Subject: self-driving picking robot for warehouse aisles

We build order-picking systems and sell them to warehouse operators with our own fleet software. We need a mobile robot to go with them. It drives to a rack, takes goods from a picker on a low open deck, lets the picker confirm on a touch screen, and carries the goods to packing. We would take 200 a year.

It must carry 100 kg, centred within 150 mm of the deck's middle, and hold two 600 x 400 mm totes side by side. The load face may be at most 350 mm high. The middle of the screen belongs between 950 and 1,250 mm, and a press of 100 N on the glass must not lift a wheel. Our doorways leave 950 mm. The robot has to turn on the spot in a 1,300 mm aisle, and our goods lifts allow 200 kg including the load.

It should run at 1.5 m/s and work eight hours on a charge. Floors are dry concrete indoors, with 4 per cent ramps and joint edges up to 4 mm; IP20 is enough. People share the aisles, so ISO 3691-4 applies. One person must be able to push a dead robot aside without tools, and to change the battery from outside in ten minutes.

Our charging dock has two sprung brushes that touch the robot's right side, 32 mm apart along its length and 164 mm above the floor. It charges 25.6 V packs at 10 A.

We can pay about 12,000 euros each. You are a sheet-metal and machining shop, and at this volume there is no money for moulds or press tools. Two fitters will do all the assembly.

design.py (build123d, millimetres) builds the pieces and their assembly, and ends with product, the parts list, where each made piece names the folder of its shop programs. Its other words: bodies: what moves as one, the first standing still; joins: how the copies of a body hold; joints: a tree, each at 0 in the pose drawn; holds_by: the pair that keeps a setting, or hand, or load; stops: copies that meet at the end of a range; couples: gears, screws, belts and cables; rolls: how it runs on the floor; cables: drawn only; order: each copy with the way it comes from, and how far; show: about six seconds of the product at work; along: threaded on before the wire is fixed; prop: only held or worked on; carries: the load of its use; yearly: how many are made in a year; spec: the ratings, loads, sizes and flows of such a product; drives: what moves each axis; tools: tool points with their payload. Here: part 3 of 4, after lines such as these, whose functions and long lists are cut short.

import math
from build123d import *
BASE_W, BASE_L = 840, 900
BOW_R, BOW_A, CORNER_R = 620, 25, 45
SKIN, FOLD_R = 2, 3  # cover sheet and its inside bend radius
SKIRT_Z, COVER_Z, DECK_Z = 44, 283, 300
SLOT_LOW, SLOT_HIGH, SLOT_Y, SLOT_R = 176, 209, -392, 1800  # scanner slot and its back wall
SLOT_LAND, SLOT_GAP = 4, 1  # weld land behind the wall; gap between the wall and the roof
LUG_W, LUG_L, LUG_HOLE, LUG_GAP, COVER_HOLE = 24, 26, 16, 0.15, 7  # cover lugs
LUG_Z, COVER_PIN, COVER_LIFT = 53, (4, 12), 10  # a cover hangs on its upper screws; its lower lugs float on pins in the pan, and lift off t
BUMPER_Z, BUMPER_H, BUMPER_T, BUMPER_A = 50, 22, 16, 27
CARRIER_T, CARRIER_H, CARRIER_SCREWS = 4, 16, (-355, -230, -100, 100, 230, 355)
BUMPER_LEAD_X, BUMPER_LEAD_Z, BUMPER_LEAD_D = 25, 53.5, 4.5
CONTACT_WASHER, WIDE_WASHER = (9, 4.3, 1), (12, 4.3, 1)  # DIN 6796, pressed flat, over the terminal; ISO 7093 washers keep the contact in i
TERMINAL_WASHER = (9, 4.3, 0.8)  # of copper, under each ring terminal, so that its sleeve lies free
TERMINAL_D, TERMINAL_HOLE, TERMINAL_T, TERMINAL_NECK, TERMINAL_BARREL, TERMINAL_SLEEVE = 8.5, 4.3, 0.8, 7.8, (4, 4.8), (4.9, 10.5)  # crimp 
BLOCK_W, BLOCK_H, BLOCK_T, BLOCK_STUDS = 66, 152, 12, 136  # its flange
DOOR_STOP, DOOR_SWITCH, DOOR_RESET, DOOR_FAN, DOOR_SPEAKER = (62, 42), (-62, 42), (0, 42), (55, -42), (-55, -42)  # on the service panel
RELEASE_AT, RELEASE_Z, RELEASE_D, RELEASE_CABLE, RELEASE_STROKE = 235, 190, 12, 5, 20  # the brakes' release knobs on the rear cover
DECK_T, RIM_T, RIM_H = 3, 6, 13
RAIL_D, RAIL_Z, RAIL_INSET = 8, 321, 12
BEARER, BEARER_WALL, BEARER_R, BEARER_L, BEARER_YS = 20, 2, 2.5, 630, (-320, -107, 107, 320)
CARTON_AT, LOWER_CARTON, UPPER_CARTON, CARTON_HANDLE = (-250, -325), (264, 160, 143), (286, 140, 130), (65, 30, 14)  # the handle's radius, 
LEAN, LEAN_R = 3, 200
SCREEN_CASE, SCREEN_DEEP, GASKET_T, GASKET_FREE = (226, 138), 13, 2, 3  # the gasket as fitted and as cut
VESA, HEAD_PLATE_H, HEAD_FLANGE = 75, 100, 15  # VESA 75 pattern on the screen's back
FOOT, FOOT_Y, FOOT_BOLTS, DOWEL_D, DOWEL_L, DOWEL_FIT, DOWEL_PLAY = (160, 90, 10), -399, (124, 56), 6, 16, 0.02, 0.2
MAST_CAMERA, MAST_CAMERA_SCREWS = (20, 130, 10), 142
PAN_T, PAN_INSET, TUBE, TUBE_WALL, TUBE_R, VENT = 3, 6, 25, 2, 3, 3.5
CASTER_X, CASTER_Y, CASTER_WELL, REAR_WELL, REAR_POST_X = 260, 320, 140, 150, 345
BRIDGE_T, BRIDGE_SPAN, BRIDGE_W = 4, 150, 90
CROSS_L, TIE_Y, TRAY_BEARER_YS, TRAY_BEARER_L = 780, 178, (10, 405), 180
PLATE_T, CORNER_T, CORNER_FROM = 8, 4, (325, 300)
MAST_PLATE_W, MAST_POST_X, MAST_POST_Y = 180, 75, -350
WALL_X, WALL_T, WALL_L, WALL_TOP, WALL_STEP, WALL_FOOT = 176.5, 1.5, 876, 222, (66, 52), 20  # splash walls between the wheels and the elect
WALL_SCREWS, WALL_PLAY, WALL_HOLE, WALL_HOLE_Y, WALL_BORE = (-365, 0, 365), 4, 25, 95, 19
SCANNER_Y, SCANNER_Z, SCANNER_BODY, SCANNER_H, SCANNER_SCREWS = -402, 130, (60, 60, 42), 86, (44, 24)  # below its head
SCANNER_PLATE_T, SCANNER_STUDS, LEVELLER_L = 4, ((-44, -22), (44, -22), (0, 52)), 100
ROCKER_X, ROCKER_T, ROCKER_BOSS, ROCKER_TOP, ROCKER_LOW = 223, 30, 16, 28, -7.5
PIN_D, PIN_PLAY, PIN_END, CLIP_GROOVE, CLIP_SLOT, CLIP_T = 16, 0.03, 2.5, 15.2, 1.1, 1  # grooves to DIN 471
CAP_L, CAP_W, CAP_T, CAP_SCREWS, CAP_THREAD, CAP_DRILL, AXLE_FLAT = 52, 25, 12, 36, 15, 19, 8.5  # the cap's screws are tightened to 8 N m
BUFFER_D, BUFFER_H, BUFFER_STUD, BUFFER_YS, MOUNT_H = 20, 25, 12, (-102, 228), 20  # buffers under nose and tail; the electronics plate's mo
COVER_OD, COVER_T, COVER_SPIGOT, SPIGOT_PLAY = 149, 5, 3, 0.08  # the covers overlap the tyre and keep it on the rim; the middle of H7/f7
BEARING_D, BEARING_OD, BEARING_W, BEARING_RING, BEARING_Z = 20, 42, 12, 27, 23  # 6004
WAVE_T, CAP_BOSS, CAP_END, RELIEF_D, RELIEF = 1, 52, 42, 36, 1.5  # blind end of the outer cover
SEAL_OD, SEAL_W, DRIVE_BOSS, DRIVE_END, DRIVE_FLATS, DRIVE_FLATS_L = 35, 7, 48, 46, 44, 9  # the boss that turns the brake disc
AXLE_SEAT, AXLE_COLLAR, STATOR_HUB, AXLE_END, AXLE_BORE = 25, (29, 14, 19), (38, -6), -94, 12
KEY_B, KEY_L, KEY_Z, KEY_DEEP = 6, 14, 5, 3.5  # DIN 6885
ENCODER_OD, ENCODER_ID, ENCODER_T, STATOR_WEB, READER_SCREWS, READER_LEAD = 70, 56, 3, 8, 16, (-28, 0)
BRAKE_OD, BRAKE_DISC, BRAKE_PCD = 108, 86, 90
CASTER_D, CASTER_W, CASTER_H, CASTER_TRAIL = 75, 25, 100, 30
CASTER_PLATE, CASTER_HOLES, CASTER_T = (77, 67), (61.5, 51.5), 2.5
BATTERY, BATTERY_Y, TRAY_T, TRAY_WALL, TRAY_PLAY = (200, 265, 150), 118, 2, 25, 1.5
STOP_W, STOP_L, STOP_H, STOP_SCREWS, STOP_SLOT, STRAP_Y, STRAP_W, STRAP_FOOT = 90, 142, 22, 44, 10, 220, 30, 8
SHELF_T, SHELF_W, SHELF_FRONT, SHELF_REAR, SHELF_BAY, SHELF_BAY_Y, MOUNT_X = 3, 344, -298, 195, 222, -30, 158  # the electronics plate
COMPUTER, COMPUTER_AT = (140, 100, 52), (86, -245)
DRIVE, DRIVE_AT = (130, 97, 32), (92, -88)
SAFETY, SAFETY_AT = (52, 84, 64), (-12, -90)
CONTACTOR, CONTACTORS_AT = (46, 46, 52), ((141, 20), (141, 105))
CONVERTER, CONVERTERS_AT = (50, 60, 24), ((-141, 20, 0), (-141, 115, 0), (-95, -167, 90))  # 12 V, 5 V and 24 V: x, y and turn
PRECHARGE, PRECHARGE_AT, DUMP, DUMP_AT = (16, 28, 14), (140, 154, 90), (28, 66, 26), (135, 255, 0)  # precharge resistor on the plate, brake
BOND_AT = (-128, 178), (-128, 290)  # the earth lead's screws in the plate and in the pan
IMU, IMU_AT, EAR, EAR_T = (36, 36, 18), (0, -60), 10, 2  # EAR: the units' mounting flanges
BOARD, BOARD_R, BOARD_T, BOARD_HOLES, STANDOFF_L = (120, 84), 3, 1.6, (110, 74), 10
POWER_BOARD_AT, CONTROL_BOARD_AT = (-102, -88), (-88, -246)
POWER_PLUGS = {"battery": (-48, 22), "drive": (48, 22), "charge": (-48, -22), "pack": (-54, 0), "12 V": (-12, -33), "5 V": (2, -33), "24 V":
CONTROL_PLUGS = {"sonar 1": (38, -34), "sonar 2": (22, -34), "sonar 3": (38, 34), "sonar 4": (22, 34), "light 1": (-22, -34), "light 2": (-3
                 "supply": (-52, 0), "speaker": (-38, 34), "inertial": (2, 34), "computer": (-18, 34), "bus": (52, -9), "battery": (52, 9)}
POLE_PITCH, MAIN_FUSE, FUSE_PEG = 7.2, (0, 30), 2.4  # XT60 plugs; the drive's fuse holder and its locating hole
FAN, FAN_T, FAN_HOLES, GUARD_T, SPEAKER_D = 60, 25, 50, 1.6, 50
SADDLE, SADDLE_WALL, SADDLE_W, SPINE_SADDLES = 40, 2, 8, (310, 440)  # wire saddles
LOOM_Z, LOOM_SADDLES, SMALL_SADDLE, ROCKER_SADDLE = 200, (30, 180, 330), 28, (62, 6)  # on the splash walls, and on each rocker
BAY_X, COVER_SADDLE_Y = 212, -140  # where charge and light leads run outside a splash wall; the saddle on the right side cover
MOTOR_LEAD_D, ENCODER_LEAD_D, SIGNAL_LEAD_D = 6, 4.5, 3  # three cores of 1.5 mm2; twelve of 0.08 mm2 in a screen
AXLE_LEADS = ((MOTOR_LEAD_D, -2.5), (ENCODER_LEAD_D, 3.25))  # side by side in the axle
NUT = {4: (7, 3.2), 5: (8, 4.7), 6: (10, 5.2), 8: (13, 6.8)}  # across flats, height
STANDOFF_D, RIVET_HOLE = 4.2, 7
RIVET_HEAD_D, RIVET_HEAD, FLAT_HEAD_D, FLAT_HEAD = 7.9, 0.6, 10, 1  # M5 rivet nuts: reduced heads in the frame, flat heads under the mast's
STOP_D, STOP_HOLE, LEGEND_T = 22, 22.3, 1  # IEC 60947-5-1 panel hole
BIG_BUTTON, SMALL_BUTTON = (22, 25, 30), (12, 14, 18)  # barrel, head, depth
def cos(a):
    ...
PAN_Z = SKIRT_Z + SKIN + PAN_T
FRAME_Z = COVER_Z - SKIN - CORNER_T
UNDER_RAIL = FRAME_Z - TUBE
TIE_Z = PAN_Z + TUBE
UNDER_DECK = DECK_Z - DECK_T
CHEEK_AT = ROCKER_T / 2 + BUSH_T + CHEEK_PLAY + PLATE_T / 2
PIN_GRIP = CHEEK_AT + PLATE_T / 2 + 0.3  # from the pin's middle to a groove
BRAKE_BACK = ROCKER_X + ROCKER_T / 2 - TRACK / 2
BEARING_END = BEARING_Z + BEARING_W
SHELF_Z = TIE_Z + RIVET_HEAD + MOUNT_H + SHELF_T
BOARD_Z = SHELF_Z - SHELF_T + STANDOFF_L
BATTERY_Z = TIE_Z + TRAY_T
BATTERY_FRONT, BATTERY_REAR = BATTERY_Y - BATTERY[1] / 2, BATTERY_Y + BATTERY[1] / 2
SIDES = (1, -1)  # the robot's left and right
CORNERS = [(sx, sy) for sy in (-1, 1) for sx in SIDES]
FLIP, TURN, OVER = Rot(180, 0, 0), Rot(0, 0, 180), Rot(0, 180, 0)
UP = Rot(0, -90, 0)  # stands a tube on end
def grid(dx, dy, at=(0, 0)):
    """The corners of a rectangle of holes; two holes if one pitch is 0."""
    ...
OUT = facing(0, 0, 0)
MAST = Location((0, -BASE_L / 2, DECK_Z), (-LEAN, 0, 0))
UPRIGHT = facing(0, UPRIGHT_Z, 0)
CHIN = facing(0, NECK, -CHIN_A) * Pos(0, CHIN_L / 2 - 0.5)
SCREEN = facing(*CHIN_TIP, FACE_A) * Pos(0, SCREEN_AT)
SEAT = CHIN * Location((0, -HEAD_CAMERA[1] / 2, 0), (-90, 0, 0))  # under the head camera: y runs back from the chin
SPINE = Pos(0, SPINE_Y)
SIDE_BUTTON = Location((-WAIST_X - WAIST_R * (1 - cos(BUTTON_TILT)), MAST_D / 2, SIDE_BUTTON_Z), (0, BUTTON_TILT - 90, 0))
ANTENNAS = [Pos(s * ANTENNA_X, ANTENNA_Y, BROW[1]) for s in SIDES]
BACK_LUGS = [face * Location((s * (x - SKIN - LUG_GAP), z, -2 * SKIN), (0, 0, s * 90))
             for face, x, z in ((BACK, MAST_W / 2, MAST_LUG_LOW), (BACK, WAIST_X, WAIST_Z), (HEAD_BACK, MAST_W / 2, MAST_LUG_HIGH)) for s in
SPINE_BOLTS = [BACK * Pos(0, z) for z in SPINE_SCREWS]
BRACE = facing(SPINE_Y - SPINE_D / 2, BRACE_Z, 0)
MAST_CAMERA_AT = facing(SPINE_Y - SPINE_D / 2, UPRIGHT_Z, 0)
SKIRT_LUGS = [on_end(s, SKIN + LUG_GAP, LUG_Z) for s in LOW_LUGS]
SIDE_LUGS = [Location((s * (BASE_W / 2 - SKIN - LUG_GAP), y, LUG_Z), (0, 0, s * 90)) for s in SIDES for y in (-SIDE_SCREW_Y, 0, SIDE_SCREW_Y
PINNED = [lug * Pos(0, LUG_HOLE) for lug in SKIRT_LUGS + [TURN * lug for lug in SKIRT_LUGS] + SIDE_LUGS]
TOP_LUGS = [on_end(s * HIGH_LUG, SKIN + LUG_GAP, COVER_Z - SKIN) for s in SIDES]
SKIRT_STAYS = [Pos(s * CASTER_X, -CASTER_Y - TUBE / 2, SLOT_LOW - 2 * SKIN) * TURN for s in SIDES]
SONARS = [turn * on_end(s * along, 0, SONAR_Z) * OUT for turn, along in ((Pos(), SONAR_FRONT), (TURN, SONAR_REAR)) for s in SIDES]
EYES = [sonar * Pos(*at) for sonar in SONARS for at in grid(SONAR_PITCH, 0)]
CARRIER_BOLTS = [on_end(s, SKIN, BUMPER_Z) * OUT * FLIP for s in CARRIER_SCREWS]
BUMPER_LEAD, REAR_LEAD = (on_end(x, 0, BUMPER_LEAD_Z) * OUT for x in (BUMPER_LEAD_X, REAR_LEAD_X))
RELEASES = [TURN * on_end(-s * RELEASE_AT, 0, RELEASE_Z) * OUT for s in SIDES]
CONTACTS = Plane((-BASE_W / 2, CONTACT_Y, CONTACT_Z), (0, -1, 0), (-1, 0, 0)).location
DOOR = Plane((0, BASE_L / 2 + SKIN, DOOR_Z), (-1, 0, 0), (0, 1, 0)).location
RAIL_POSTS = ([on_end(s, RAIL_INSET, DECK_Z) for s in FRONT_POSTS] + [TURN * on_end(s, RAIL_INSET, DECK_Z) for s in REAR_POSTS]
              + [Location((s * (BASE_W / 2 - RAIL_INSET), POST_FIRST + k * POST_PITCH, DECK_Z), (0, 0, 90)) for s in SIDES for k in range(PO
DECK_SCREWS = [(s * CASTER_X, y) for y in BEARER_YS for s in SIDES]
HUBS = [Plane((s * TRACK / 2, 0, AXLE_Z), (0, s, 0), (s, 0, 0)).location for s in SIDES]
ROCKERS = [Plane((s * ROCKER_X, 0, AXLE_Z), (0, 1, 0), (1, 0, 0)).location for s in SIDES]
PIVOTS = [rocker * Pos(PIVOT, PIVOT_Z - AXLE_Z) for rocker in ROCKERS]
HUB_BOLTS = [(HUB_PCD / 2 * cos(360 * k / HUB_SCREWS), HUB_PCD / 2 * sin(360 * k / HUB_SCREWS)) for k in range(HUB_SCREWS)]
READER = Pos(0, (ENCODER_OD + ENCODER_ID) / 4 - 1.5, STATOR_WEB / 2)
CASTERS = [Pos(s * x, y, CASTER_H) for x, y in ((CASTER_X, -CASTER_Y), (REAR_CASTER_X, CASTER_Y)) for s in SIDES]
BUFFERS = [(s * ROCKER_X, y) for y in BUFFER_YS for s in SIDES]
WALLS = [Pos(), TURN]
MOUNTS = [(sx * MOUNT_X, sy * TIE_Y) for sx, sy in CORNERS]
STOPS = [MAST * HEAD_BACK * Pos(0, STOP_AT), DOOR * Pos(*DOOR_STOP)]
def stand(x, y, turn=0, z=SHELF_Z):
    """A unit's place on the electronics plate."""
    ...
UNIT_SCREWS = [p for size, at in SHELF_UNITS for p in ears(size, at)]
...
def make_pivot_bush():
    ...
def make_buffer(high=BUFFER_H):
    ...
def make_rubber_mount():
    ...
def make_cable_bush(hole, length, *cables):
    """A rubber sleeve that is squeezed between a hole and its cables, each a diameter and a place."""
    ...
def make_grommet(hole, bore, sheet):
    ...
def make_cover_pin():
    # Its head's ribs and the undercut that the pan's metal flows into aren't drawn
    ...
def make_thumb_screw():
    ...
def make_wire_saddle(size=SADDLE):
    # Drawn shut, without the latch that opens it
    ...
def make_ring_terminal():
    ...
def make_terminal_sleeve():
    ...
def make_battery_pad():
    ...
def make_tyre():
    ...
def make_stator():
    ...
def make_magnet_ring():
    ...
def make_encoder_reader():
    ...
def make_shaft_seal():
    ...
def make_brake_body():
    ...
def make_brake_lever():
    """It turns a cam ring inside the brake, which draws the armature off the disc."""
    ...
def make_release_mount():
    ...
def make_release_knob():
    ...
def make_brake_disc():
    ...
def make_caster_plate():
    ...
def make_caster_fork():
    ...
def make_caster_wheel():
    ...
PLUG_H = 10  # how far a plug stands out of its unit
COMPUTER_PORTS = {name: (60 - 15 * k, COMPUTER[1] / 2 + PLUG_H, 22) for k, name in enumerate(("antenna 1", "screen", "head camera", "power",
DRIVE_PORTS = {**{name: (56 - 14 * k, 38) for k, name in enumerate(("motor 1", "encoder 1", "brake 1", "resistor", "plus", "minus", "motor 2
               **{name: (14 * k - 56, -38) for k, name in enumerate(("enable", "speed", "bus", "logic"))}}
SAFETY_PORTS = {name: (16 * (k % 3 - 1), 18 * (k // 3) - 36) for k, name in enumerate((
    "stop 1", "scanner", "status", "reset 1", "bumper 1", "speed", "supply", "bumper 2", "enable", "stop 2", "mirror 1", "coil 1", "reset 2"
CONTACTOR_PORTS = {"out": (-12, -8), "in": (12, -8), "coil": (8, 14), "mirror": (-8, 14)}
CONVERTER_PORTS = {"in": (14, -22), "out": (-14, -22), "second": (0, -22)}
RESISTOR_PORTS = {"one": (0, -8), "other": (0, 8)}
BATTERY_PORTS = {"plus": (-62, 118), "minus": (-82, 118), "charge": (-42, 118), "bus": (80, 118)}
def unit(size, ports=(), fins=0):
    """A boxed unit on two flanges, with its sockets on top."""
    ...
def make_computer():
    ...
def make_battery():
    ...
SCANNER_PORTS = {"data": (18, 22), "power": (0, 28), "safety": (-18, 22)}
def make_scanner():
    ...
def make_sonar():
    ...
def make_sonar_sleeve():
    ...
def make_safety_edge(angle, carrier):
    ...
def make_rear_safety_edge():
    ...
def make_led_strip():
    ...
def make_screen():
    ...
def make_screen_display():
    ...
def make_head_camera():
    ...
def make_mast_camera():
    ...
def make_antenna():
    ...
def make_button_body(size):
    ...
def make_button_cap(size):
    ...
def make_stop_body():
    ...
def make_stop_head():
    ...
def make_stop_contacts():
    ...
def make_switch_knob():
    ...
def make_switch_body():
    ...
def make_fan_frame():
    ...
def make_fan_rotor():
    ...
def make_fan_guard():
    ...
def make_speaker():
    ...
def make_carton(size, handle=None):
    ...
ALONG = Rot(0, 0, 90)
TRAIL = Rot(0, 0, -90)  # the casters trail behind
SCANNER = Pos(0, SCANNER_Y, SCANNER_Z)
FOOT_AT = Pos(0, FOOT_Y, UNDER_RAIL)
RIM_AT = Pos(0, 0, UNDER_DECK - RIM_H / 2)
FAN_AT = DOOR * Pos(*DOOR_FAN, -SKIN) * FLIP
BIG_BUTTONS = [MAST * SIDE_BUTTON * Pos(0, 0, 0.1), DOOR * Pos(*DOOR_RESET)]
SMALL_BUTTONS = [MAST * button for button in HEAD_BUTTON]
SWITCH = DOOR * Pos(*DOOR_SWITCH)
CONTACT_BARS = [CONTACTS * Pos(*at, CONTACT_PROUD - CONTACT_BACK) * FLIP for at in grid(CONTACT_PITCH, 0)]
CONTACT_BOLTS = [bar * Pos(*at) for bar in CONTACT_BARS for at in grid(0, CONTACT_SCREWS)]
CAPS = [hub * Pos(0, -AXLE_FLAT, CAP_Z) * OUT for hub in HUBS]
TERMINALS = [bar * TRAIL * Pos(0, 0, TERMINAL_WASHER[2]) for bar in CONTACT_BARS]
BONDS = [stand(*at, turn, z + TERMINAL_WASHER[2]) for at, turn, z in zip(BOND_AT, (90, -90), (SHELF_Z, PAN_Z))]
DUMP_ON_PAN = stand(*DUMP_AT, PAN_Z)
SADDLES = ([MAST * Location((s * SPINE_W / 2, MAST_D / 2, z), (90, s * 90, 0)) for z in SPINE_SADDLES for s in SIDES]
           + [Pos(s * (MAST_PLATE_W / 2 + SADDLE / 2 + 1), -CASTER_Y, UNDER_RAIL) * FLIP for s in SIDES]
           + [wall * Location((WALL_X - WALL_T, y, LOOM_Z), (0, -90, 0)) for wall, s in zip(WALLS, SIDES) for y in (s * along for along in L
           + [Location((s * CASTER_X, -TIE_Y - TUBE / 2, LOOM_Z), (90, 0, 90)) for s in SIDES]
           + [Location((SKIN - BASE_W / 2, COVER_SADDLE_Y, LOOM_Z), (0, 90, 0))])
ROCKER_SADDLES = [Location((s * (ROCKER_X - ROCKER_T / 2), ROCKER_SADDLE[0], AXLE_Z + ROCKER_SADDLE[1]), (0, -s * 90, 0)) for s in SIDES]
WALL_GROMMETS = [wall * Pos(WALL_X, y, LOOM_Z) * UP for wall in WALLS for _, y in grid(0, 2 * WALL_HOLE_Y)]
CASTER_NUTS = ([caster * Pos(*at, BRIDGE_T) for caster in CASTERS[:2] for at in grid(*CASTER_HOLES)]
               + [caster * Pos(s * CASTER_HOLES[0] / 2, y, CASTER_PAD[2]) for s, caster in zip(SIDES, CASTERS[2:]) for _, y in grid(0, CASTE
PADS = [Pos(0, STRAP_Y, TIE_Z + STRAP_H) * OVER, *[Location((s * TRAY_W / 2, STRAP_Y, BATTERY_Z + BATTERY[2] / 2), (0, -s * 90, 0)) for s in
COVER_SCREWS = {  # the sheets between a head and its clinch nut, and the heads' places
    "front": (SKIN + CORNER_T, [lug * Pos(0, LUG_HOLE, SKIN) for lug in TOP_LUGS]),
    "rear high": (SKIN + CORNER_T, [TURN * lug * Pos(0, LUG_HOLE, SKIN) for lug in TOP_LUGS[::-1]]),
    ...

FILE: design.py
UNIT_SETS = {  # the heads of the M4 screws that hold bought units
    "plate": [Pos(*at, SHELF_Z + EAR_T) for at in UNIT_SCREWS],
    "pan": [Pos(*at, PAN_Z + EAR_T) for at in PAN_SCREWS],
    "scanner": [SCANNER * Pos(*at, -SCANNER_PLATE_T) * FLIP for at in grid(*SCANNER_SCREWS)],
    "camera": [MAST * SEAT_UNDER * Pos(*at) * FLIP for at in SEAT_BOLTS],
    "screen": [MAST * SCREEN * Pos(*at, -SCREEN_DEEP - SKIN) * FLIP for at in grid(VESA, VESA)],
    "earth": [bond * Pos(0, 0, TERMINAL_T) for bond in BONDS],
}

if __name__ == "__main__":
    def each(piece, places):
        return [place * piece for place in places]

    assembly = Compound(children=[
        Pos(0, 0, PAN_Z) * make_pan(),  # Pan-1
        *each(make_floor_tie(), [Pos(0, s * TIE_Y, PAN_Z + TUBE / 2) for s in (-1, 1)]),  # Floor tie
        *each(make_tray_bearer(), [Pos(0, y, PAN_Z + TUBE / 2) for y in TRAY_BEARER_YS]),  # Tray bearer
        *each(make_middle_post(), [Pos(*at, (PAN_Z + UNDER_RAIL) / 2) * UP for at in [(sx * CASTER_X, sy * TIE_Y) for sx, sy in CORNERS] + [(s * REAR_POST_X, CASTER_Y) for s in SIDES]]),  # Middle post
        *each(make_caster_bridge(), CASTERS[:2]),  # Caster bridge
        *each(make_caster_post(), [Pos(s * CASTER_X, -CASTER_Y, (CASTER_H + BRIDGE_T + UNDER_RAIL) / 2) * UP for s in SIDES]),  # Caster post
        *each(make_mast_post(), [Pos(s * MAST_POST_X, MAST_POST_Y, (PAN_Z + UNDER_RAIL - PLATE_T) / 2) * UP for s in SIDES]),  # Mast post
        FOOT_AT * make_mast_plate(),  # Mast plate-1
        *each(make_cross_rail(), [Pos(0, s * CASTER_Y, FRAME_Z - TUBE / 2) for s in (-1, 1)]),  # Cross rail
        *each(make_long_rail(), [Pos(s * CASTER_X, 0, FRAME_Z - TUBE / 2) * ALONG for s in SIDES]),  # Long rail
        *each(make_pivot_cheek(), [pivot * Pos(0, 0, s * CHEEK_AT) for pivot in PIVOTS for s in SIDES]),  # Pivot cheek
        *each(make_corner_plate(), [Pos(0, 0, FRAME_Z + CORNER_T / 2) * turn for turn in (Pos(), OVER, FLIP, TURN)]),  # Corner plate
        Pos(0, 0, TIE_Z) * make_battery_tray(),  # Battery tray-1
        Pos(0, STRAP_Y, TIE_Z) * make_battery_strap(),  # Battery strap-1
        *each(make_skirt_stay(), SKIRT_STAYS),  # Skirt stay
        *each(make_rivet_nut(), [Pos(*at, FRAME_Z) for at in DECK_SCREWS] + [Pos(*at, TIE_Z) for at in MOUNTS]),  # Rivet nut
        *each(make_rivet_nut(FLAT_HEAD_D, FLAT_HEAD), [MAST * bolt * Pos(0, 0, -SKIN - FLAT_HEAD) for bolt in SPINE_BOLTS]),  # Spine rivet nut
        *each(make_pin(DOWEL_D, 0, DOWEL_L), [FOOT_AT * Pos(*at, -PLATE_T) for at in grid(FOOT_BOLTS[0], 0)]),  # Dowel
        *each(make_cover_pin(), [lug * Pos(0, 0, PAN_Z - PAN_T - LUG_Z) for lug in PINNED]),  # Cover pin
        *each(make_splash_wall(), WALLS),  # Splash wall
        *each(make_grommet(WALL_HOLE, WALL_BORE, WALL_T), WALL_GROMMETS),  # Wall grommet

        *each(make_caster_plate(), CASTERS),  # Caster plate
        *each(make_caster_fork(), [caster * TRAIL for caster in CASTERS]),  # Caster fork
        *each(make_caster_wheel(), [caster * TRAIL for caster in CASTERS]),  # Caster wheel
        *each(make_button_screw(8, 20), [caster * Pos(*at, -CASTER_T) * FLIP for caster in CASTERS for at in grid(*CASTER_HOLES)]),  # Caster screw
        *each(make_nut(8, 2.4), CASTER_NUTS),  # Caster nut
        *each(make_caster_pad(), CASTERS[2:]),  # Caster pad

        *each(make_rocker(), ROCKERS),  # Rocker
        *each(make_pivot_bush(), [pivot * face * Pos(0, 0, ROCKER_T / 2) for pivot in PIVOTS for face in (Pos(), FLIP)]),  # Pivot bush
        *each(make_pivot_pin(), PIVOTS),  # Pivot pin
        *each(make_circlip(), [pivot * face * Pos(0, 0, PIN_GRIP + 0.05) * TURN for pivot in PIVOTS for face in (Pos(), OVER)]),  # Circlip
        *each(make_set_screw(), [pivot * Pos(0, (PIN_D - PIN_PLAY) / 2 + 10, s * CHEEK_AT) * OUT * FLIP for pivot in PIVOTS for s in SIDES]),  # Set screw, thread lock
        *each(make_axle_cap(), CAPS),  # Axle cap
        *each(make_cap_screw(6, 25), [cap * Pos(*at, CAP_T) for cap in CAPS for at in grid(CAP_SCREWS, 0)]),  # Rocker screw, thread lock
        *each(make_buffer(), [Pos(*at, PAN_Z) for at in BUFFERS]),  # Buffer
        *each(make_nut(5, 1.5), [Pos(*at, PAN_Z - PAN_T) * FLIP for at in BUFFERS]),  # Buffer nut
        *each(make_wire_saddle(SMALL_SADDLE), ROCKER_SADDLES),  # Rocker saddle

        *each(make_axle(), HUBS),  # Axle
        *each(make_cable_bush(AXLE_BORE, 8, *AXLE_LEADS), [hub * Pos(0, 0, AXLE_END) * FLIP for hub in HUBS]),  # Axle cable bush
        *each(make_key(), [hub * Pos(0, KEY_DEEP - AXLE_SEAT / 2, KEY_Z) * OUT for hub in HUBS]),  # Stator key
        *each(make_stator(), HUBS),  # Motor stator
        *each(make_magnet_ring(), HUBS),  # Motor rotor
        *each(make_wheel_rim(), HUBS),  # Wheel rim
        *each(make_tyre(), HUBS),  # Tyre
        *each(make_outer_wheel_cover(), HUBS),  # Outer wheel cover
        *each(make_inner_wheel_cover(), [hub * FLIP for hub in HUBS]),  # Inner wheel cover
        *each(make_cap_screw(4, 16), [hub * face * Pos(*at, HALF + COVER_T) for hub in HUBS for face in (Pos(), FLIP) for at in HUB_BOLTS]),  # Wheel screw, thread lock
        *each(ring(BEARING_RING, BEARING_D, 0, BEARING_W), [hub * face * Pos(0, 0, BEARING_Z) for hub in HUBS for face in (Pos(), FLIP)]),  # Wheel bearing inner ring
        *each(ring(BEARING_OD, BEARING_RING + 0.2, 0, BEARING_W), [hub * face * Pos(0, 0, BEARING_Z) for hub in HUBS for face in (Pos(), FLIP)]),  # Wheel bearing outer ring
        *each(ring(BEARING_OD - 0.6, RELIEF_D - 1, 0, WAVE_T), [hub * Pos(0, 0, BEARING_END) for hub in HUBS]),  # Wave washer
        *each(make_shaft_seal(), [hub * Pos(0, 0, -DRIVE_END) for hub in HUBS]),  # Shaft seal
        *each(ring(ENCODER_OD, ENCODER_ID, -ENCODER_T, 0), [hub * Pos(0, 0, HALF - COVER_SPIGOT) for hub in HUBS]),  # Encoder ring
        *each(make_encoder_reader(), [hub * READER for hub in HUBS]),  # Encoder reader
        *each(make_brake_body(), HUBS),  # Brake body

        *each(make_brake_disc(), HUBS),  # Brake disc
        *each(make_brake_lever(), HUBS),  # Brake lever
        *each(make_cap_screw(6, 40), [hub * Pos(*at, BRAKE_BACK - ROCKER_T) * FLIP for hub in HUBS for at in grid(BRAKE_PCD, 0)]),  # Brake screw, thread lock

        Pos(0, BATTERY_Y, BATTERY_Z) * make_battery(),  # Battery-1
        *each(make_battery_pad(), PADS),  # Battery pad
        Pos(0, 0, BATTERY_Z) * make_battery_stop(),  # Battery stop-1
        *each(make_thumb_screw(), [Pos(*at, BATTERY_Z + TRAY_T) for at in STOP_BOLTS]),  # Thumb screw
        *each(make_rubber_mount(), [Pos(*at, TIE_Z + RIVET_HEAD) for at in MOUNTS]),  # Rubber mount
        Pos(0, 0, SHELF_Z) * make_electronics_plate(),  # Electronics plate-1
        *each(make_clinch_nut(4), [Pos(*at, SHELF_Z - SHELF_T) * FLIP for at in (*UNIT_SCREWS, BOND_AT[0])] + [Pos(*at, PAN_Z - PAN_T) * FLIP for at in (*PAN_SCREWS, BOND_AT[1])]),  # Clinch nut M4
        *each(ring(STANDOFF_D, 3, 0, STANDOFF_L), [Pos(*at, SHELF_Z - SHELF_T) for at in BOARD_SCREWS]),  # Standoff
        Pos(*COMPUTER_AT, SHELF_Z) * make_computer(),  # Computer-1
        Pos(*DRIVE_AT, SHELF_Z) * unit(DRIVE, DRIVE_PORTS.values(), fins=50),  # Servo drive-1
        Pos(*SAFETY_AT, SHELF_Z) * unit(SAFETY, SAFETY_PORTS.values()),  # Safety controller-1
        *each(unit(CONTACTOR, CONTACTOR_PORTS.values()), [Pos(*at, SHELF_Z) for at in CONTACTORS_AT]),  # Contactor
        stand(*CONVERTERS_AT[0]) * unit(CONVERTER, CONVERTER_PORTS.values(), fins=26),  # Converter 12 V-1
        stand(*CONVERTERS_AT[1]) * unit(CONVERTER, CONVERTER_PORTS.values(), fins=26),  # Converter 5 V-1
        stand(*CONVERTERS_AT[2]) * unit(CONVERTER, CONVERTER_PORTS.values(), fins=26),  # Converter 24 V-1
        stand(*PRECHARGE_AT) * unit(PRECHARGE, RESISTOR_PORTS.values()),  # Precharge resistor-1
        DUMP_ON_PAN * unit(DUMP, RESISTOR_PORTS.values()),  # Brake resistor-1
        Pos(*POWER_BOARD_AT, BOARD_Z) * make_power_board(),  # Power board-1
        Pos(*CONTROL_BOARD_AT, BOARD_Z) * make_controller_board(),  # Controller board-1
        Pos(*IMU_AT, PAN_Z) * unit(IMU),  # Inertial sensor-1
        SCANNER * make_scanner_plate(),  # Scanner plate-1
        SCANNER * make_scanner(),  # Laser scanner-1
        *each(make_hex_screw(6, LEVELLER_L), [SCANNER * Pos(*at, PAN_Z - PAN_T - SCANNER_Z) * FLIP for at in SCANNER_STUDS]),  # Levelling screw
        *each(make_nut(6), [SCANNER * Pos(*at, z) for z in (PAN_Z - SCANNER_Z, -SCANNER_PLATE_T - NUT[6][1], 0) for at in SCANNER_STUDS]),  # Levelling nut
        *each(make_wire_saddle(), SADDLES),  # Wire saddle

        FOOT_AT * make_mast_foot(),  # Mast foot-1
        MAST * SPINE * make_spine(),  # Spine-1
        MAST * SEAT * make_camera_seat(),  # Camera seat-1
        MAST * SEAT * make_head_camera(),  # Head depth camera-1
        MAST * MAST_CAMERA_AT * make_mast_camera(),  # Mast depth camera-1
        *each(make_cap_screw(8, 20), [FOOT_AT * Pos(*at, FOOT[2]) for at in grid(*FOOT_BOLTS)]),  # Foot screw, thread lock
        Pos() * make_front_panel(),  # Front panel-1
        MAST * make_left_mast_side(),  # Left mast side-1
        MAST * make_right_mast_side(),  # Right mast side-1
        MAST * SCREEN * Pos(0, 0, -SCREEN_DEEP) * make_head_plate(),  # Head plate-1
        MAST * BRACE * make_mast_brace(),  # Mast brace-1
        *each(make_mast_lug(), [MAST * place for place in BACK_LUGS]),  # Mast lug
        MAST * make_mast_back(),  # Mast back-1
        *each(make_button_screw(5, 16), [MAST * bolt for bolt in SPINE_BOLTS]),  # Spine screw
        MAST * UPRIGHT * ALONG * make_upright_window(),  # Upright window-1
        MAST * CHIN * make_level_window(),  # Level window-1
        MAST * SCREEN * make_screen_gasket(),  # Screen gasket-1
        MAST * SCREEN * make_screen(),  # Touch screen-1
        MAST * SCREEN * make_screen_display(),  # Touch screen display-1
        *each(make_antenna(), [MAST * antenna for antenna in ANTENNAS]),  # Antenna
        *each(make_panel_nut(8, 11, 3), [MAST * antenna * Pos(0, 0, -SKIN) for antenna in ANTENNAS]),  # Antenna nut
        *each(make_button_body(BIG_BUTTON), BIG_BUTTONS),  # Push button
        *each(make_button_cap(BIG_BUTTON), BIG_BUTTONS),  # Push button cap
        *each(make_panel_nut(BIG_BUTTON[0], BIG_BUTTON[1], 3), [MAST * SIDE_BUTTON * Pos(0, 0, -SKIN), DOOR * Pos(*DOOR_RESET, -SKIN)]),  # Push button nut
        *each(make_button_body(SMALL_BUTTON), SMALL_BUTTONS),  # Head button
        *each(make_button_cap(SMALL_BUTTON), SMALL_BUTTONS),  # Head button cap
        *each(make_panel_nut(SMALL_BUTTON[0], SMALL_BUTTON[1], 2.5), [button * Pos(0, 0, -SKIN) for button in SMALL_BUTTONS]),  # Head button nut
        *each(ring(60, STOP_HOLE, 0, LEGEND_T), STOPS),  # Stop button plate
        *each(make_stop_body(), [stop * Pos(0, 0, LEGEND_T) for stop in STOPS]),  # Stop button
        *each(make_stop_head(), [stop * Pos(0, 0, LEGEND_T) for stop in STOPS]),  # Stop button head
        *each(ring(29, STOP_D, -6, 0), [stop * Pos(0, 0, -SKIN) for stop in STOPS]),  # Stop button nut
        *each(make_stop_contacts(), [stop * Pos(0, 0, LEGEND_T) for stop in STOPS]),  # Stop button contacts

        Pos() * make_front_skirt(),  # Front skirt-1
        *each(make_slot_plate(), [Pos(0, 0, SLOT_LOW - SKIN), Pos(0, 0, SLOT_HIGH)]),  # Slot plate
        *each(make_slot_wall(), [Pos(0, 0, (SLOT_LOW + SLOT_HIGH - SLOT_GAP) / 2) * turn for turn in (Pos(), OVER)]),  # Slot wall
        *each(make_cover_lug(), [turn * place for turn in (Pos(), TURN) for place in SKIRT_LUGS + TOP_LUGS] + SIDE_LUGS),  # Cover lug
        *each(make_grommet(COVER_HOLE, COVER_PIN[0], SKIN), PINNED),  # Lug grommet
        Pos() * make_bumper_carrier(),  # Bumper carrier-1
        Pos(0, 0, BUMPER_Z) * make_safety_edge(BUMPER_A, BOW_A),  # Bumper safety edge-1
        TURN * make_rear_bumper_carrier(),  # Rear bumper carrier-1
        TURN * make_rear_safety_edge(),  # Rear safety edge-1
        *each(make_cable_bush(BUMPER_LEAD_D, SKIN + CARRIER_T, (SIGNAL_LEAD_D, 0)), [at * Pos(0, 0, -SKIN) * FLIP for at in (BUMPER_LEAD, TURN * REAR_LEAD)]),  # Bumper cable bush
        *each(make_button_screw(4, 6), [turn * bolt for turn in (Pos(), TURN) for bolt in CARRIER_BOLTS]),  # Carrier screw, thread lock
        *each(make_sonar_sleeve(), EYES),  # Sonar sleeve
        *each(make_sonar(), SONARS),  # Ultrasonic sensor
        Pos() * make_left_side_cover(),  # Left side cover-1
        Pos() * make_right_side_cover(),  # Right side cover-1
        CONTACTS * make_contact_block(),  # Contact block-1
        *each(make_charging_contact(), CONTACT_BARS),  # Charging contact
        *each(make_pin(4, 0, 20), [CONTACTS * Pos(*at) * FLIP for at in grid(0, BLOCK_STUDS)]),  # Clinch stud
        Pos() * make_rear_cover(),  # Rear cover-1
        Pos(0, BASE_L / 2 - SKIN, FRAME_Z - (TUBE + SKIN) / 2) * make_rear_stay(),  # Rear stay-1
        *each(make_release_mount(), RELEASES),  # Brake release mount
        *each(make_release_knob(), RELEASES),  # Brake release knob
        *each(make_panel_nut(RELEASE_D, 17, 4), [at * Pos(0, 0, -SKIN - 0.1) for at in RELEASES]),  # Brake release nut
        DOOR * make_service_panel(),  # Service panel-1
        SWITCH * make_switch_knob(),  # Main switch knob-1
        SWITCH * Pos(0, 0, -SKIN) * ring(29, STOP_D, -6, 0),  # Main switch nut-1
        SWITCH * make_switch_body(),  # Main switch-1
        FAN_AT * make_fan_frame(),  # Fan-1
        FAN_AT * make_fan_rotor(),  # Fan rotor-1
        FAN_AT * Pos(0, 0, FAN_T) * make_fan_guard(),  # Fan guard-1
        *each(make_button_screw(4, 35), [DOOR * Pos(*at) for at in grid(FAN_HOLES, FAN_HOLES, DOOR_FAN)]),  # Fan screw
        DOOR * Pos(*DOOR_SPEAKER, -SKIN) * FLIP * make_speaker(),  # Speaker-1

        Pos(0, 0, DECK_Z) * make_deck(),  # Deck-1
        *each(make_deck_bearer(), [Pos(0, y, UNDER_DECK - BEARER / 2) for y in BEARER_YS]),  # Deck bearer
        *each(make_deck_sleeve(), [Pos(*at, FRAME_Z + RIVET_HEAD) for at in DECK_SCREWS]),  # Deck sleeve
        RIM_AT * make_rear_rim(),  # Rear rim-1
        *each(make_front_rim(), [RIM_AT, RIM_AT * OVER]),  # Front rim
        *each(make_corner_lens(), [RIM_AT, RIM_AT * OVER]),  # Corner lens
        *each(make_led_strip(), [RIM_AT, RIM_AT * OVER]),  # LED strip
        *each(make_rail_post(), RAIL_POSTS),  # Rail post
        Pos(0, 0, RAIL_Z) * make_rail(),  # Rail-1
        *each(make_button_screw(5, 35), [Pos(*at, UNDER_DECK) for at in DECK_SCREWS]),  # Deck screw
        Pos(*CARTON_AT, DECK_Z) * make_carton(LOWER_CARTON),  # Lower carton-1
        Pos(*CARTON_AT, DECK_Z + LOWER_CARTON[2]) * make_carton(UPPER_CARTON, CARTON_HANDLE),  # Upper carton-1

        *each(make_button_screw(5, 10), [place for _, places in COVER_SCREWS.values() for place in places]),  # Cover screw, thread lock
        *each(make_clinch_nut(5), [place * Pos(0, 0, -grip) * FLIP for grip, places in COVER_SCREWS.values() if grip for place in places] + [Pos(*at, TIE_Z) * FLIP for at in STOP_BOLTS]),  # Clinch nut M5
        *each(make_cap_screw(4, 12), [post * Pos(0, 0, -DECK_T) * FLIP for post in RAIL_POSTS]),  # Post screw, thread lock
        *each(ring(*WIDE_WASHER[:2], 0, WIDE_WASHER[2]), CONTACT_BOLTS),  # Contact washer
        *each(ring(*CONTACT_WASHER[:2], 0, CONTACT_WASHER[2]), [at * Pos(0, 0, TERMINAL_T) for at in TERMINALS]),  # Contact spring washer
        *each(ring(*TERMINAL_WASHER[:2], -TERMINAL_WASHER[2], 0), TERMINALS + BONDS),  # Terminal washer
        *each(make_ring_terminal(), TERMINALS + BONDS),  # Ring terminal
        *each(make_terminal_sleeve(), TERMINALS + BONDS),  # Ring terminal sleeve
        *each(make_cap_screw(4, 12), [bolt * Pos(0, 0, WIDE_WASHER[2]) for bolt in CONTACT_BOLTS] + [at * Pos(0, 0, TERMINAL_T + CONTACT_WASHER[2]) for at in TERMINALS]),  # Contact screw
        *each(make_cap_screw(4, 8), [place for places in UNIT_SETS.values() for place in places]),  # Unit screw
        *each(make_cap_screw(3, 8), [Pos(*at, BOARD_Z + BOARD_T) for at in BOARD_SCREWS] + [hub * READER * Pos(*at, 3) for hub in HUBS for at in grid(READER_SCREWS, 0)]
              + [MAST * MAST_CAMERA_AT * Pos(*at, EAR_T) for at in grid(0, MAST_CAMERA_SCREWS)]),  # Small screw
        *each(make_nut(4, 1.8), [CONTACTS * Pos(*at, -SKIN - BLOCK_T) * FLIP for at in grid(0, BLOCK_STUDS)] + [FAN_AT * Pos(*at, FAN_T + GUARD_T) for at in grid(FAN_HOLES, FAN_HOLES)]),  # Lock nut
    ])


# ---- Harness
CABLE_BEND = 3.6  # bend radius in diameters
RED, BLACK, GREY, YELLOW, BLUE, GREEN = (f"{colour} rubber" for colour in ("red", "black", "grey", "yellow", "blue", "green"))


def spot(place, x=0, y=0, z=0):
    return (place * Pos(x, y, z)).position


def xyz(v):
    return [round(c, 3) for c in v]


def lead(d, finish, *steps, rides=("frame", 0), ends=None):
    """A cable with rounded corners. A step is a point, or the coordinates that change; the first corners may ride on a moving body, and its ends on two others."""
    corners = []
    for step in steps:
        corners.append(Vector(*[step.get(k, c) for k, c in zip("xyz", corners[-1])]) if isinstance(step, dict) else step)
    legs = [b - a for a, b in zip(corners, corners[1:])]
    ways = [leg.normalized() for leg in legs]
    halves = [0, *(math.radians(a.get_angle(b)) / 2 for a, b in zip(ways, ways[1:])), 0]
    backs = [CABLE_BEND * d * math.tan(h) for h in halves]
    fits = [1, *(min(1, leg.length / (a + b + 0.5)) for leg, a, b in zip(legs, backs, backs[1:])), 1]
    body, riding = rides
    through = [[body, xyz(corners[0]), xyz(ways[0])]]
    for k in range(1, len(legs)):
        back, (a, b) = backs[k] * min(fits[k : k + 2]), ways[k - 1 : k + 1]
        middle = corners[k] + (b - a).normalized() * back * math.tan(halves[k] / 2)
        for n, (at, way) in enumerate(((corners[k] - a * back, a), (middle, (a + b).normalized()), (corners[k] + b * back, b))):
            if n != 1 or halves[k] > math.radians(20):
                through.append([body if (k, n) <= (riding, 0) else "frame", xyz(at), xyz(way)])
    through.append([body if riding >= len(legs) else "frame", xyz(corners[-1]), xyz(ways[-1])])
    if ends:
        through[0][0], through[-1][0] = ends
    return {"d": d, "finish": finish, "through": through}


def socket(at, size, port):
    return spot(stand(*at), *port, size[2] + PLUG_H)


def power(name, pole=0):
    return spot(Pos(*POWER_BOARD_AT, BOARD_Z + BOARD_T), *POWER_PLUGS[name]) + Vector(0, pole * POLE_PITCH / 2)


def control(name, pin=0):
    return spot(Pos(*CONTROL_BOARD_AT, BOARD_Z + BOARD_T), *CONTROL_PLUGS[name]) + Vector(pin * 3.5, 0)


def drive(name):
    return socket(DRIVE_AT, DRIVE, DRIVE_PORTS[name])


def safety(name):
    return socket(SAFETY_AT, SAFETY, SAFETY_PORTS[name])


def contactor(n, name):
    return socket(CONTACTORS_AT[n], CONTACTOR, CONTACTOR_PORTS[name])


def converter(n, name):
    return socket(CONVERTERS_AT[n], CONVERTER, CONVERTER_PORTS[name])


def terminal(at):
    return spot(at, TERMINAL_NECK + TERMINAL_SLEEVE[1], 0, TERMINAL_BARREL[0] / 2)


def battery(name):
    return Vector(BATTERY_PORTS[name][0], BATTERY_REAR + PLUG_H, BATTERY_Z + BATTERY_PORTS[name][1])


def scanner(name):
    return spot(SCANNER, SCANNER_PORTS[name][0], SCANNER_BODY[1] / 2 + PLUG_H, SCANNER_PORTS[name][1])


def down(plug):
    """The last two steps into a socket that looks up."""
    return {"x": plug.X, "y": plug.Y}, plug


def computer(name):
    """The last three steps into a socket on the computer's back."""
    plug = spot(Pos(*COMPUTER_AT, SHELF_Z), *COMPUTER_PORTS[name])
    return {"x": plug.X, "y": plug.Y + 27}, {"z": plug.Z}, plug


def loom(s, lane, start, end=-25):
    """Forward along a splash wall, through its saddles: lanes 0 to 4 lie low, 5 to 9 high."""
    return {"x": s * (WALL_X - 35 + 7 * (lane % 5)), "y": start, "z": LOOM_Z + (13 if lane > 4 else -13)}, {"y": end}


def off_rocker(s, dy, dz, inside):
    """From the rocker's saddle, up ahead of the pivot, in through the wall's rear grommet, and forward so far inside the wall."""
    return {"y": WALL_HOLE_Y + dy}, {"x": s * (WALL_X + 27), "z": LOOM_Z + dz}, {"x": s * (WALL_X - inside)}, {"y": -24}


def past_wheel(s, lane=0):
    """Ahead of a drive wheel: in through the saddle on the front post, and back to the splash wall's front grommet."""
    return {"y": lane - TIE_Y - (TUBE + SADDLE) / 2}, {"x": s * (BAY_X + lane)}, {"y": lane - WALL_HOLE_Y}


def mast(x, y, z):
    return spot(MAST, x, y, z)


def down_mast(lane, x, y, level):
    """From the waist, beside the spine, out round the mast plate and back under the cross rail."""
    return mast(lane, y, 290), mast(x, y, 110), mast(x, y, (level - DECK_Z) / cos(LEAN)), {"y": -290}


def in_full(kind):
    """Screws that turn or shake are set with medium thread lock."""
    return f"{kind}, thread lock" if kind in [f"{use} screw" for use in ("Set", "Rocker", "Wheel", "Brake", "Foot", "Carrier", "Cover", "Post")] else kind


def named(kind, *numbers):
    """Names of copies: these numbers, or from the first to the last of a pair."""
    return [f"{in_full(kind)}-{n}" for number in numbers for n in (range(number[0], number[1] + 1) if isinstance(number, tuple) else [number])]


def made(name, material, finish, **more):
    return {name: {"folder": name.lower().replace(" ", "_"), "material": material, "finish": finish, **more}}


def bought(name, sold_as, material, finish, grams, *threads):
    return {name: {"bought": sold_as, "material": material, "finish": finish, "grams": grams, **({"threads": list(threads)} if threads else {})}}


def thread(d, pitch, z0, z1, male=False, at=(0, 0)):
    return {"male": male, "d": d, "pitch": pitch, "from": [*at, z0], "to": [*at, z1]}


def joined(how, piece, *others):
    return [[other, piece, how] for group in others for other in ([group] if isinstance(group, str) else group)]


def paired(how, ones, others):
    return [[one, other, how] for one, other in zip(ones, others)]


def put(copies, way=None, travel=40):
    """One step of assembly; way is a direction, or a place whose z points the way the copies come from."""
    step = {"put": [copies] if isinstance(copies, str) else copies}
    if way is not None:
        step |= {"from": xyz(spot(way, z=1) - way.position if isinstance(way, Location) else way), "travel": travel}
    return step


def brought(copies, *path):
    return {"put": [copies] if isinstance(copies, str) else copies, "path": [xyz(move) for move in path]}


def group(name, *steps):
    return {"group": name, "steps": list(steps)}


ABOVE, BELOW, FRONT, REAR = (0, 0, 1), (0, 0, -1), (0, -1, 0), (0, 1, 0)
STEEL, SHEET, BAR, SECTION = "mild steel S235", "aluminium 5052-H32", "aluminium 6061-T6", "aluminium 6063-T6"
PAINT, DARK, JET, PLASTIC = "#f04a42 paint", "#33363c paint", "black paint", "black plastic"
HANDS = (("left", 1, 1), ("right", 2, -1))  # name, number of its copies, side
CASTER_NAMES = ("front left", "front right", "rear left", "rear right")
CASTER_UNIT = "swivel castor, top plate 77 x 67, 75 x 25 antistatic polyurethane (under 1 megohm), 75 kg"
MOTOR_KIT = "frameless outer-rotor hub motor kit, 110 x 28, 24 V, 150 W, 6.5 N m rated, 16 N m peak, Hall sensors"
BRAKE_UNIT = "slim large-bore spring-applied brake 8 N m, 24 V, 108 x 27, two M6 on 90, with hand release lever and release switch; 6 W to hold, 25 W to open"
RELEASE_UNIT = "pull control cable with twist-lock T-knob, M12 panel mount, 20 stroke, 150 N"
ENCODER_UNIT = "magnetic ring encoder, 4096 counts, 70 x 56"
TERMINAL_UNIT = "crimp ring terminal M4, blue, 1.5-2.5 mm2"
STOP_UNIT = "mushroom emergency stop button, 22 mm mount, twist to release, two NC contacts"
BUTTON_UNIT, SMALL_UNIT = "vandal-proof push button, 22 mm mount, 24 V 5 A", "vandal-proof push button, 12 mm mount, 24 V 2 A"
SWITCH_UNIT, FAN_UNIT = "main switch 48 V DC 40 A, 0-1, plate 48 x 48, 22 mm hole", "60 mm cooling fan, 24 V 2 W, 38 m3/h, wide supply range (15 to 30)"
SCREEN_UNIT, ANTENNA_UNIT = "10.1 inch open-frame touch screen, 12 V 8 W, VESA 75", "Wi-Fi whip antenna 2.4 and 5 GHz, stud mount M8"


def pair(kind, n):
    return named(kind, 2 * n - 1, 2 * n)


def wheel_unit(name, n, s):
    """A hub wheel is built on its axle, then braked and clamped into its rocker."""
    out, inward = (s, 0, 0), (-s, 0, 0)
    return group(
        f"{name} drive", put(f"Axle-{n}"), put(f"Stator key-{n}", BELOW), put(f"Motor stator-{n}", inward, 130), put(f"Encoder reader-{n}", out), put(named("Small screw", 7 + 2 * n, 8 + 2 * n), out),
        put([f"Wheel bearing inner ring-{2 * n - 1}", f"Wheel bearing outer ring-{2 * n - 1}"], out),
        group(f"{name} rim", put(f"Wheel rim-{n}"), put(f"Motor rotor-{n}", inward, 60), put(f"Tyre-{n}", inward, 60)), put(f"@{name} rim", out, 90),
        group(f"{name} inner cover", put(f"Inner wheel cover-{n}"), put([f"Wheel bearing inner ring-{2 * n}", f"Wheel bearing outer ring-{2 * n}"], out)),
        put(f"@{name} inner cover", inward, 90), put(named("Wheel screw", (12 * n - 5, 12 * n)), inward), put(f"Shaft seal-{n}", inward, 70),  # a sleeve through the seal's seat presses the inner ring home
        group(f"{name} outer cover", put(f"Outer wheel cover-{n}"), put(f"Wave washer-{n}", inward), put(f"Encoder ring-{n}", inward)),
        put(f"@{name} outer cover", out), put(named("Wheel screw", (12 * n - 11, 12 * n - 6)), out),
        put([f"Brake body-{n}", f"Brake disc-{n}", f"Brake lever-{n}"], inward, 80),
        group(f"{name} rocker", put(f"Rocker-{n}"), put(f"Pivot bush-{2 * n - 1}", (1, 0, 0)), put(f"Pivot bush-{2 * n}", (-1, 0, 0))),
        put(f"@{name} rocker", inward, 60), put(pair("Brake screw", n), inward, 60), put(f"Axle cap-{n}", BELOW), put(pair("Rocker screw", n), BELOW), put(f"Axle cable bush-{n}", inward))


def suspension(name, n, s):
    """The drive goes down between the rails, back under the cross rail and out to its place; its caster follows from below."""
    return [
        wheel_unit(name, n, s), brought(f"@{name} drive", (0, 0, 78), (-s * 100, 0, 0), (0, -70, 0), (0, 0, 260)),
        put(f"Pivot pin-{n}", (s, 0, 0), 80), put(f"Circlip-{2 * n - 1}", (1, 0, 0), 10), put(f"Circlip-{2 * n}", (-1, 0, 0), 10), put(pair("Set screw", n), ABOVE, 200),
        put(f"Rocker saddle-{n}", (-s, 0, 0), 20), put(f"Caster pad-{n}", BELOW, 120)]


def stop_button(n):
    at = STOPS[n - 1]
    return [put(f"Stop button plate-{n}", at), put([f"Stop button-{n}", f"Stop button head-{n}"], at), put(f"Stop button nut-{n}", at * FLIP), put(f"Stop button contacts-{n}", at * FLIP)]


def button(kind, n, at):
    return [put([f"{kind}-{n}", f"{kind} cap-{n}"], at), put(f"{kind} nut-{n}", at * FLIP)]


def sonar(n):
    return [put(pair("Sonar sleeve", n), SONARS[n - 1] * FLIP), put(f"Ultrasonic sensor-{n}", SONARS[n - 1] * FLIP)]


def in_sets(kind, table, sets):
    """The copies in these sets of a table of places."""
    belongs = [name for name, places in table.items() for _ in places]
    return named(kind, *[n for n, name in enumerate(belongs, 1) if name in sets])


def cover_screws(*sets, kind="Cover screw"):
    return in_sets(kind, {name: places for name, (_, places) in COVER_SCREWS.items()}, sets)


def cover_nuts(*sets):
    return cover_screws(*sets, kind="Clinch nut M5")


def unit_screws(*sets):
    return in_sets("Unit screw", UNIT_SETS, sets)


def hung(cover, way):
    """A cover comes in a little high, and drops onto its pins."""
    return brought(cover, (0, 0, COVER_LIFT), way)


def ring_terminal(n, way):
    return [put(f"Terminal washer-{n}", way), put([f"Ring terminal-{n}", f"Ring terminal sleeve-{n}"], way)]


def with_nuts(kind, ways, *nuts):
    """Steps that press clinch nuts into the copies of a piece before these are welded in."""
    return [group(f"{kind.lower()} {n}", put(f"{kind}-{n}"), put(list(its), way)) for n, (way, *its) in enumerate(zip(ways, *nuts), 1)]


PLATE_NUTS = named("Clinch nut M4", (1, len(UNIT_SCREWS) + 1))
PAN_NUTS = named("Clinch nut M4", (len(PLATE_NUTS) + 1, len(PLATE_NUTS) + len(PAN_SCREWS) + 1))
STOP_NUTS = named("Clinch nut M5", *[len(cover_nuts(*COVER_SCREWS)) - len(MOUNTS) + n for n in (1, 2)])
PINNED_LUGS = named("Cover lug", (1, 4), (7, 10), (13, 18))
POSTS = len(RAIL_POSTS)

product = {
    "name": "Warehouse picking mobile robot",
    "yearly": 200,
    "pieces": {
        **{k: v for name in ("Floor tie", "Tray bearer", "Middle post", "Caster bridge", "Caster post", "Mast post", "Mast plate", "Cross rail", "Long rail", "Pivot cheek", "Corner plate",
                             "Battery tray", "Battery stop", "Battery strap", "Skirt stay") for k, v in made(name, STEEL, DARK).items()},
        **{k: v for name in ("Front panel", "Left mast side", "Right mast side", "Head plate", "Mast brace", "Mast lug", "Mast back", "Front skirt", "Slot plate", "Slot wall", "Cover lug", "Left side cover", "Right side cover",
                             "Rear cover", "Rear stay", "Service panel") for k, v in made(name, SHEET, PAINT).items()},
        **{k: v for name in ("Rocker", "Wheel rim", "Outer wheel cover", "Inner wheel cover", "Mast foot", "Bumper carrier", "Rear bumper carrier") for k, v in made(name, BAR, "aluminium").items()},
        **{k: v for name in ("Electronics plate", "Scanner plate", "Camera seat", "Splash wall") for k, v in made(name, SHEET, "aluminium").items()},
        **{k: v for name in ("Deck bearer", "Rear rim", "Front rim") for k, v in made(name, SECTION, DARK).items()},
        **made("Pan", STEEL, DARK), **made("Caster pad", STEEL, "zinc steel"),
        **made("Deck", SHEET, DARK), **made("Deck sleeve", SECTION, "aluminium"), **made("Spine", SECTION, "aluminium"), **made("Rail", STEEL, JET), **made("Rail post", STEEL, JET),
        **made("Axle", "steel C45", "blackened steel"), **made("Pivot pin", "steel C45", "steel"), **made("Axle cap", STEEL, "zinc steel"),
        **made("Contact block", "acetal (POM)", "#f04a42 plastic"), **made("Charging contact", "copper", "nickel"),
        **made("Upright window", "acrylic", "#14161a plastic"), **made("Level window", "acrylic", "#14161a plastic"), **made("Corner lens", "acrylic", "#dfe8ff plastic"), **made("Screen gasket", "foam", "black rubber"),
        **made("Power board", "FR4", "green"), **made("Controller board", "FR4", "green"),

        **{in_full(name): {"bought": size} for name, size in {
            "Dowel": "ISO2338 6x16", "Set screw": "ISO4026 M4x10", "Caster screw": "ISO7380 M8x20", "Caster nut": "ISO7040 M8", "Rocker screw": "ISO4762 M6x25",
            "Wheel screw": "ISO4762 M4x16", "Wheel bearing inner ring": "BEARING 6004", "Wheel bearing outer ring": "BEARING 6004", "Brake screw": "ISO4762 M6x40", "Clinch nut M4": "CLINCH M4",
            "Clinch nut M5": "CLINCH M5", "Standoff": "STANDOFF M3x10", "Levelling screw": "ISO4017 M6x100", "Levelling nut": "ISO4032 M6", "Foot screw": "ISO4762 M8x20", "Spine screw": "ISO7380 M5x16",
            "Carrier screw": "ISO7380 M4x6", "Clinch stud": "STUD M4x20", "Fan screw": "ISO7380 M4x35", "Deck screw": "ISO7380 M5x35", "Cover screw": "ISO7380 M5x10",
            "Post screw": "ISO4762 M4x12", "Contact screw": "ISO4762 M4x12", "Unit screw": "ISO4762 M4x8", "Small screw": "ISO4762 M3x8", "Lock nut": "ISO10511 M4", "Buffer nut": "ISO7040 M5"}.items()},  # deck, spine, contact, unit and small screws have a nylon patch
        **bought("Rivet nut", "blind rivet nut M5, reduced head, sheet 0.5-3, steel", "zinc steel", "zinc steel", 1.6, thread(5, 0.8, -6.4, -11.9)),
        **bought("Spine rivet nut", "blind rivet nut M5, flat head, sheet 0.5-3, steel", "zinc steel", "zinc steel", 1.9, thread(5, 0.8, -6.4, -11.9)),
        **bought("Caster plate", CASTER_UNIT, "zinc steel", "zinc steel", 153), **bought("Caster fork", CASTER_UNIT, "zinc steel", "zinc steel", 194), **bought("Caster wheel", CASTER_UNIT, "polyurethane", "grey", 87),
        **bought("Pivot bush", "flanged wrapped plain bush 16 x 18 x 12, flange 24 x 1, PTFE-lined bronze, 80 MPa oscillating", "bronze", "bronze", 7),
        **bought("Circlip", "shaft circlip DIN 471 16 x 1, groove 15.2 x 1.1", "spring steel", "blackened steel", 0.7),
        **bought("Cover pin", "self-clinching pilot pin 4 x 12, flush head", "stainless steel 304", "stainless steel", 1.2),
        **bought("Lug grommet", "rubber grommet, 7 mm hole, 4 mm bore, 2 mm sheet", "rubber EPDM", "black rubber", 0.3),
        **bought("Wall grommet", "rubber cable grommet, 25 mm hole, 19 mm bore, 1.5 mm sheet", "rubber EPDM", "black rubber", 1.6),
        **bought("Thumb screw", "knurled thumb screw DIN 464 M5 x 10, with nylon patch", "zinc steel", "zinc steel", 16, thread(5, 0.8, 0, -10, True)),
        **bought("Contact washer", "large washer ISO 7093 M4, 4.3 x 12 x 1", "stainless steel 304", "stainless steel", 0.8),
        **bought("Terminal washer", "plain washer M4, 4.3 x 9 x 0.8, tinned copper", "copper, tinned", "tin", 0.35),
        **bought("Contact spring washer", "conical spring washer DIN 6796 M4, 4.3 x 9 x 1, free height 1.3", "spring steel", "zinc steel", 0.4),
        **bought("Buffer", "rubber buffer 20 x 25, stud M5 x 12", "rubber NR on a steel stud", "black rubber", 16, thread(5, 0.8, 0, -BUFFER_STUD, True)),
        **bought("Rubber mount", "rubber buffer mount 20 x 20 M5, stud 12 mm and tapped hole", "rubber NR on steel plates", "black rubber", 18, thread(5, 0.8, 0, -BUFFER_STUD, True), thread(5, 0.8, MOUNT_H, MOUNT_H - 9)),
        **bought("Stator key", "round-ended key 6 x 6 x 14 to DIN 6885", "steel C45", "steel", 3.6),
        **bought("Motor stator", MOTOR_KIT, "electrical steel and copper", "copper", 1400, *[thread(3, 0.5, STATOR_WEB / 2, -STATOR_WEB / 2, at=(x, READER.position.Y)) for x, _ in grid(READER_SCREWS, 0)]),
        **bought("Motor rotor", MOTOR_KIT, "steel and NdFeB magnets", "nickel", 520),
        **bought("Tyre", "polyurethane tyre 165 x 50, bore 145, for bonding", "polyurethane", "black rubber", 290),
        **bought("Wave washer", "wave spring washer for bearing 6004, 41.4 x 35, free height 3, 150 N at 1", "spring steel", "blackened steel", 2),
        **bought("Shaft seal", "rotary shaft seal 20 x 35 x 7, type A, nbr", "rubber NBR", "black rubber", 7),
        **bought("Encoder ring", ENCODER_UNIT, "ferrite on steel", "dark grey", 22), **bought("Encoder reader", ENCODER_UNIT, "PA6", PLASTIC, 4),
        **bought("Brake body", BRAKE_UNIT, "steel and copper", "zinc steel", 1200, *[thread(6, 1, BRAKE_BACK, BRAKE_BACK + 12, at=at) for at in grid(BRAKE_PCD, 0)]),
        **bought("Brake disc", BRAKE_UNIT, "aluminium with friction linings", "dark grey", 50), **bought("Brake lever", BRAKE_UNIT, "zinc steel", "zinc steel", 15),
        **bought("Brake release mount", RELEASE_UNIT, "zinc steel", "zinc steel", 20, thread(RELEASE_D, 1, 0, -14, True)), **bought("Brake release knob", RELEASE_UNIT, "PA6 on a steel rod", PLASTIC, 14),
        **bought("Brake release nut", RELEASE_UNIT, "zinc steel", "zinc steel", 4, thread(RELEASE_D, 1, 0, -4)),
        **bought("Battery", "LiFePO4 battery pack 25.6 V 40 Ah, 1024 Wh, with BMS protection, 40 A fuse, thermistor, CAN and a charge port", "steel case", "#2c4f8c paint", 10000),
        **bought("Axle cable bush", "split rubber cable bush, 12 mm hole, for a 6 and a 4.5 mm cable", "rubber EPDM", "black rubber", 1),
        **bought("Bumper cable bush", "push-in rubber cable bush, 4.5 mm hole, 3 mm cable", "rubber EPDM", "black rubber", 0.2),
        **bought("Wire saddle", "self-adhesive locking wire saddle, opening 36 x 36", "PA6", "white plastic", 3.3), **bought("Rocker saddle", "self-adhesive locking wire saddle, opening 24 x 24", "PA6", "white plastic", 2.2),
        **bought("Ring terminal", TERMINAL_UNIT, "copper, tinned", "tin", 0.74), **bought("Ring terminal sleeve", TERMINAL_UNIT, "PVC", "blue plastic", 0.09),
        **bought("Battery pad", "self-adhesive soft EPDM foam pad 60 x 30 x 4, 25 kPa at 25 per cent, bevelled, faced with slip film", "foam", "black rubber", 0.9),
        **bought("Fan guard", "wire finger guard for a 60 mm fan", "steel", "chrome", 9),
        **bought("Computer", "fanless industrial computer with Wi-Fi, 12 V 35 W", "aluminium", "dark grey", 1100),
        **bought("Servo drive", "two-channel brushless servo drive, 24 V (18 to 36), 15 A rated and 30 A peak a channel, separate logic supply, CAN, encoder and Hall outputs, brake chopper, two brake outputs with reduced holding voltage, safe torque off",
                 "aluminium", "black paint", 450),
        **bought("Safety controller", "two-channel safety controller with speed monitor for two axes and Ethernet, 24 V 4 W, PL d", "PA6", "yellow plastic", 310),
        **bought("Contactor", "DC contactor 50 A with mirror contact, coil 24 V 2 W with suppressor", "PA6", PLASTIC, 190),
        **bought("Precharge resistor", "aluminium-housed resistor 22 ohm 25 W", "aluminium", "aluminium", 16), **bought("Brake resistor", "aluminium-housed resistor 1.5 ohm 100 W", "aluminium", "aluminium", 115),
        **bought("Converter 24 V", "DC-DC converter 18-36 V to 24 V, 3 A", "aluminium", "aluminium", 130),
        **bought("Converter 12 V", "DC-DC converter 18-36 V to 12 V, 6 A", "aluminium", "aluminium", 130), **bought("Converter 5 V", "DC-DC converter 18-36 V to 5 V, 5 A", "aluminium", "aluminium", 130),
        **bought("Inertial sensor", "six-axis inertial sensor, 5 V 0.3 W", "aluminium", "black paint", 40),
        **bought("Laser scanner", "2D safety laser scanner, 270 degrees, switched field sets to 3 m, 24 V 4 W, Ethernet", "PC", PLASTIC, 300, *[thread(4, 0.7, 0, 8, at=at) for at in grid(*SCANNER_SCREWS)]),
        **bought("Head depth camera", "structured-light depth camera, USB 5 V 2.5 W", "aluminium", "black paint", 130, *[thread(4, 0.7, 0, 9, at=at) for at in SEAT_BOLTS]),
        **bought("Mast depth camera", "stereo depth camera module, USB 5 V 2 W", "aluminium", "black paint", 45),
        **bought("Touch screen", SCREEN_UNIT, "steel case and glass", "#101216 paint", 620, *[thread(4, 0.7, -SCREEN_DEEP, 8 - SCREEN_DEEP, at=at) for at in grid(VESA, VESA)]),
        **bought("Touch screen display", SCREEN_UNIT, "glass", "#27467f paint", 100),
        **bought("Antenna", ANTENNA_UNIT, "TPE on brass", PLASTIC, 28, thread(8, 0.75, 0, -12, True)), **bought("Antenna nut", ANTENNA_UNIT, "brass", "nickel", 1.5, thread(8, 0.75, 0, -3)),
        **bought("Push button", BUTTON_UNIT, "stainless steel 304", "stainless steel", 29, thread(22, 1, 0, -15, True)), **bought("Push button cap", BUTTON_UNIT, "stainless steel 304", "stainless steel", 5),
        **bought("Push button nut", BUTTON_UNIT, "brass", "nickel", 5, thread(22, 1, 0, -3)),
        **bought("Head button", SMALL_UNIT, "stainless steel 304", "black paint", 6, thread(12, 0.75, 0, -9, True)), **bought("Head button cap", SMALL_UNIT, "stainless steel 304", "black paint", 1),
        **bought("Head button nut", SMALL_UNIT, "brass", "nickel", 1, thread(12, 0.75, 0, -2.5)),
        **bought("Stop button plate", "yellow legend disc 60 mm for a 22 mm emergency stop", "ABS", "yellow plastic", 3),
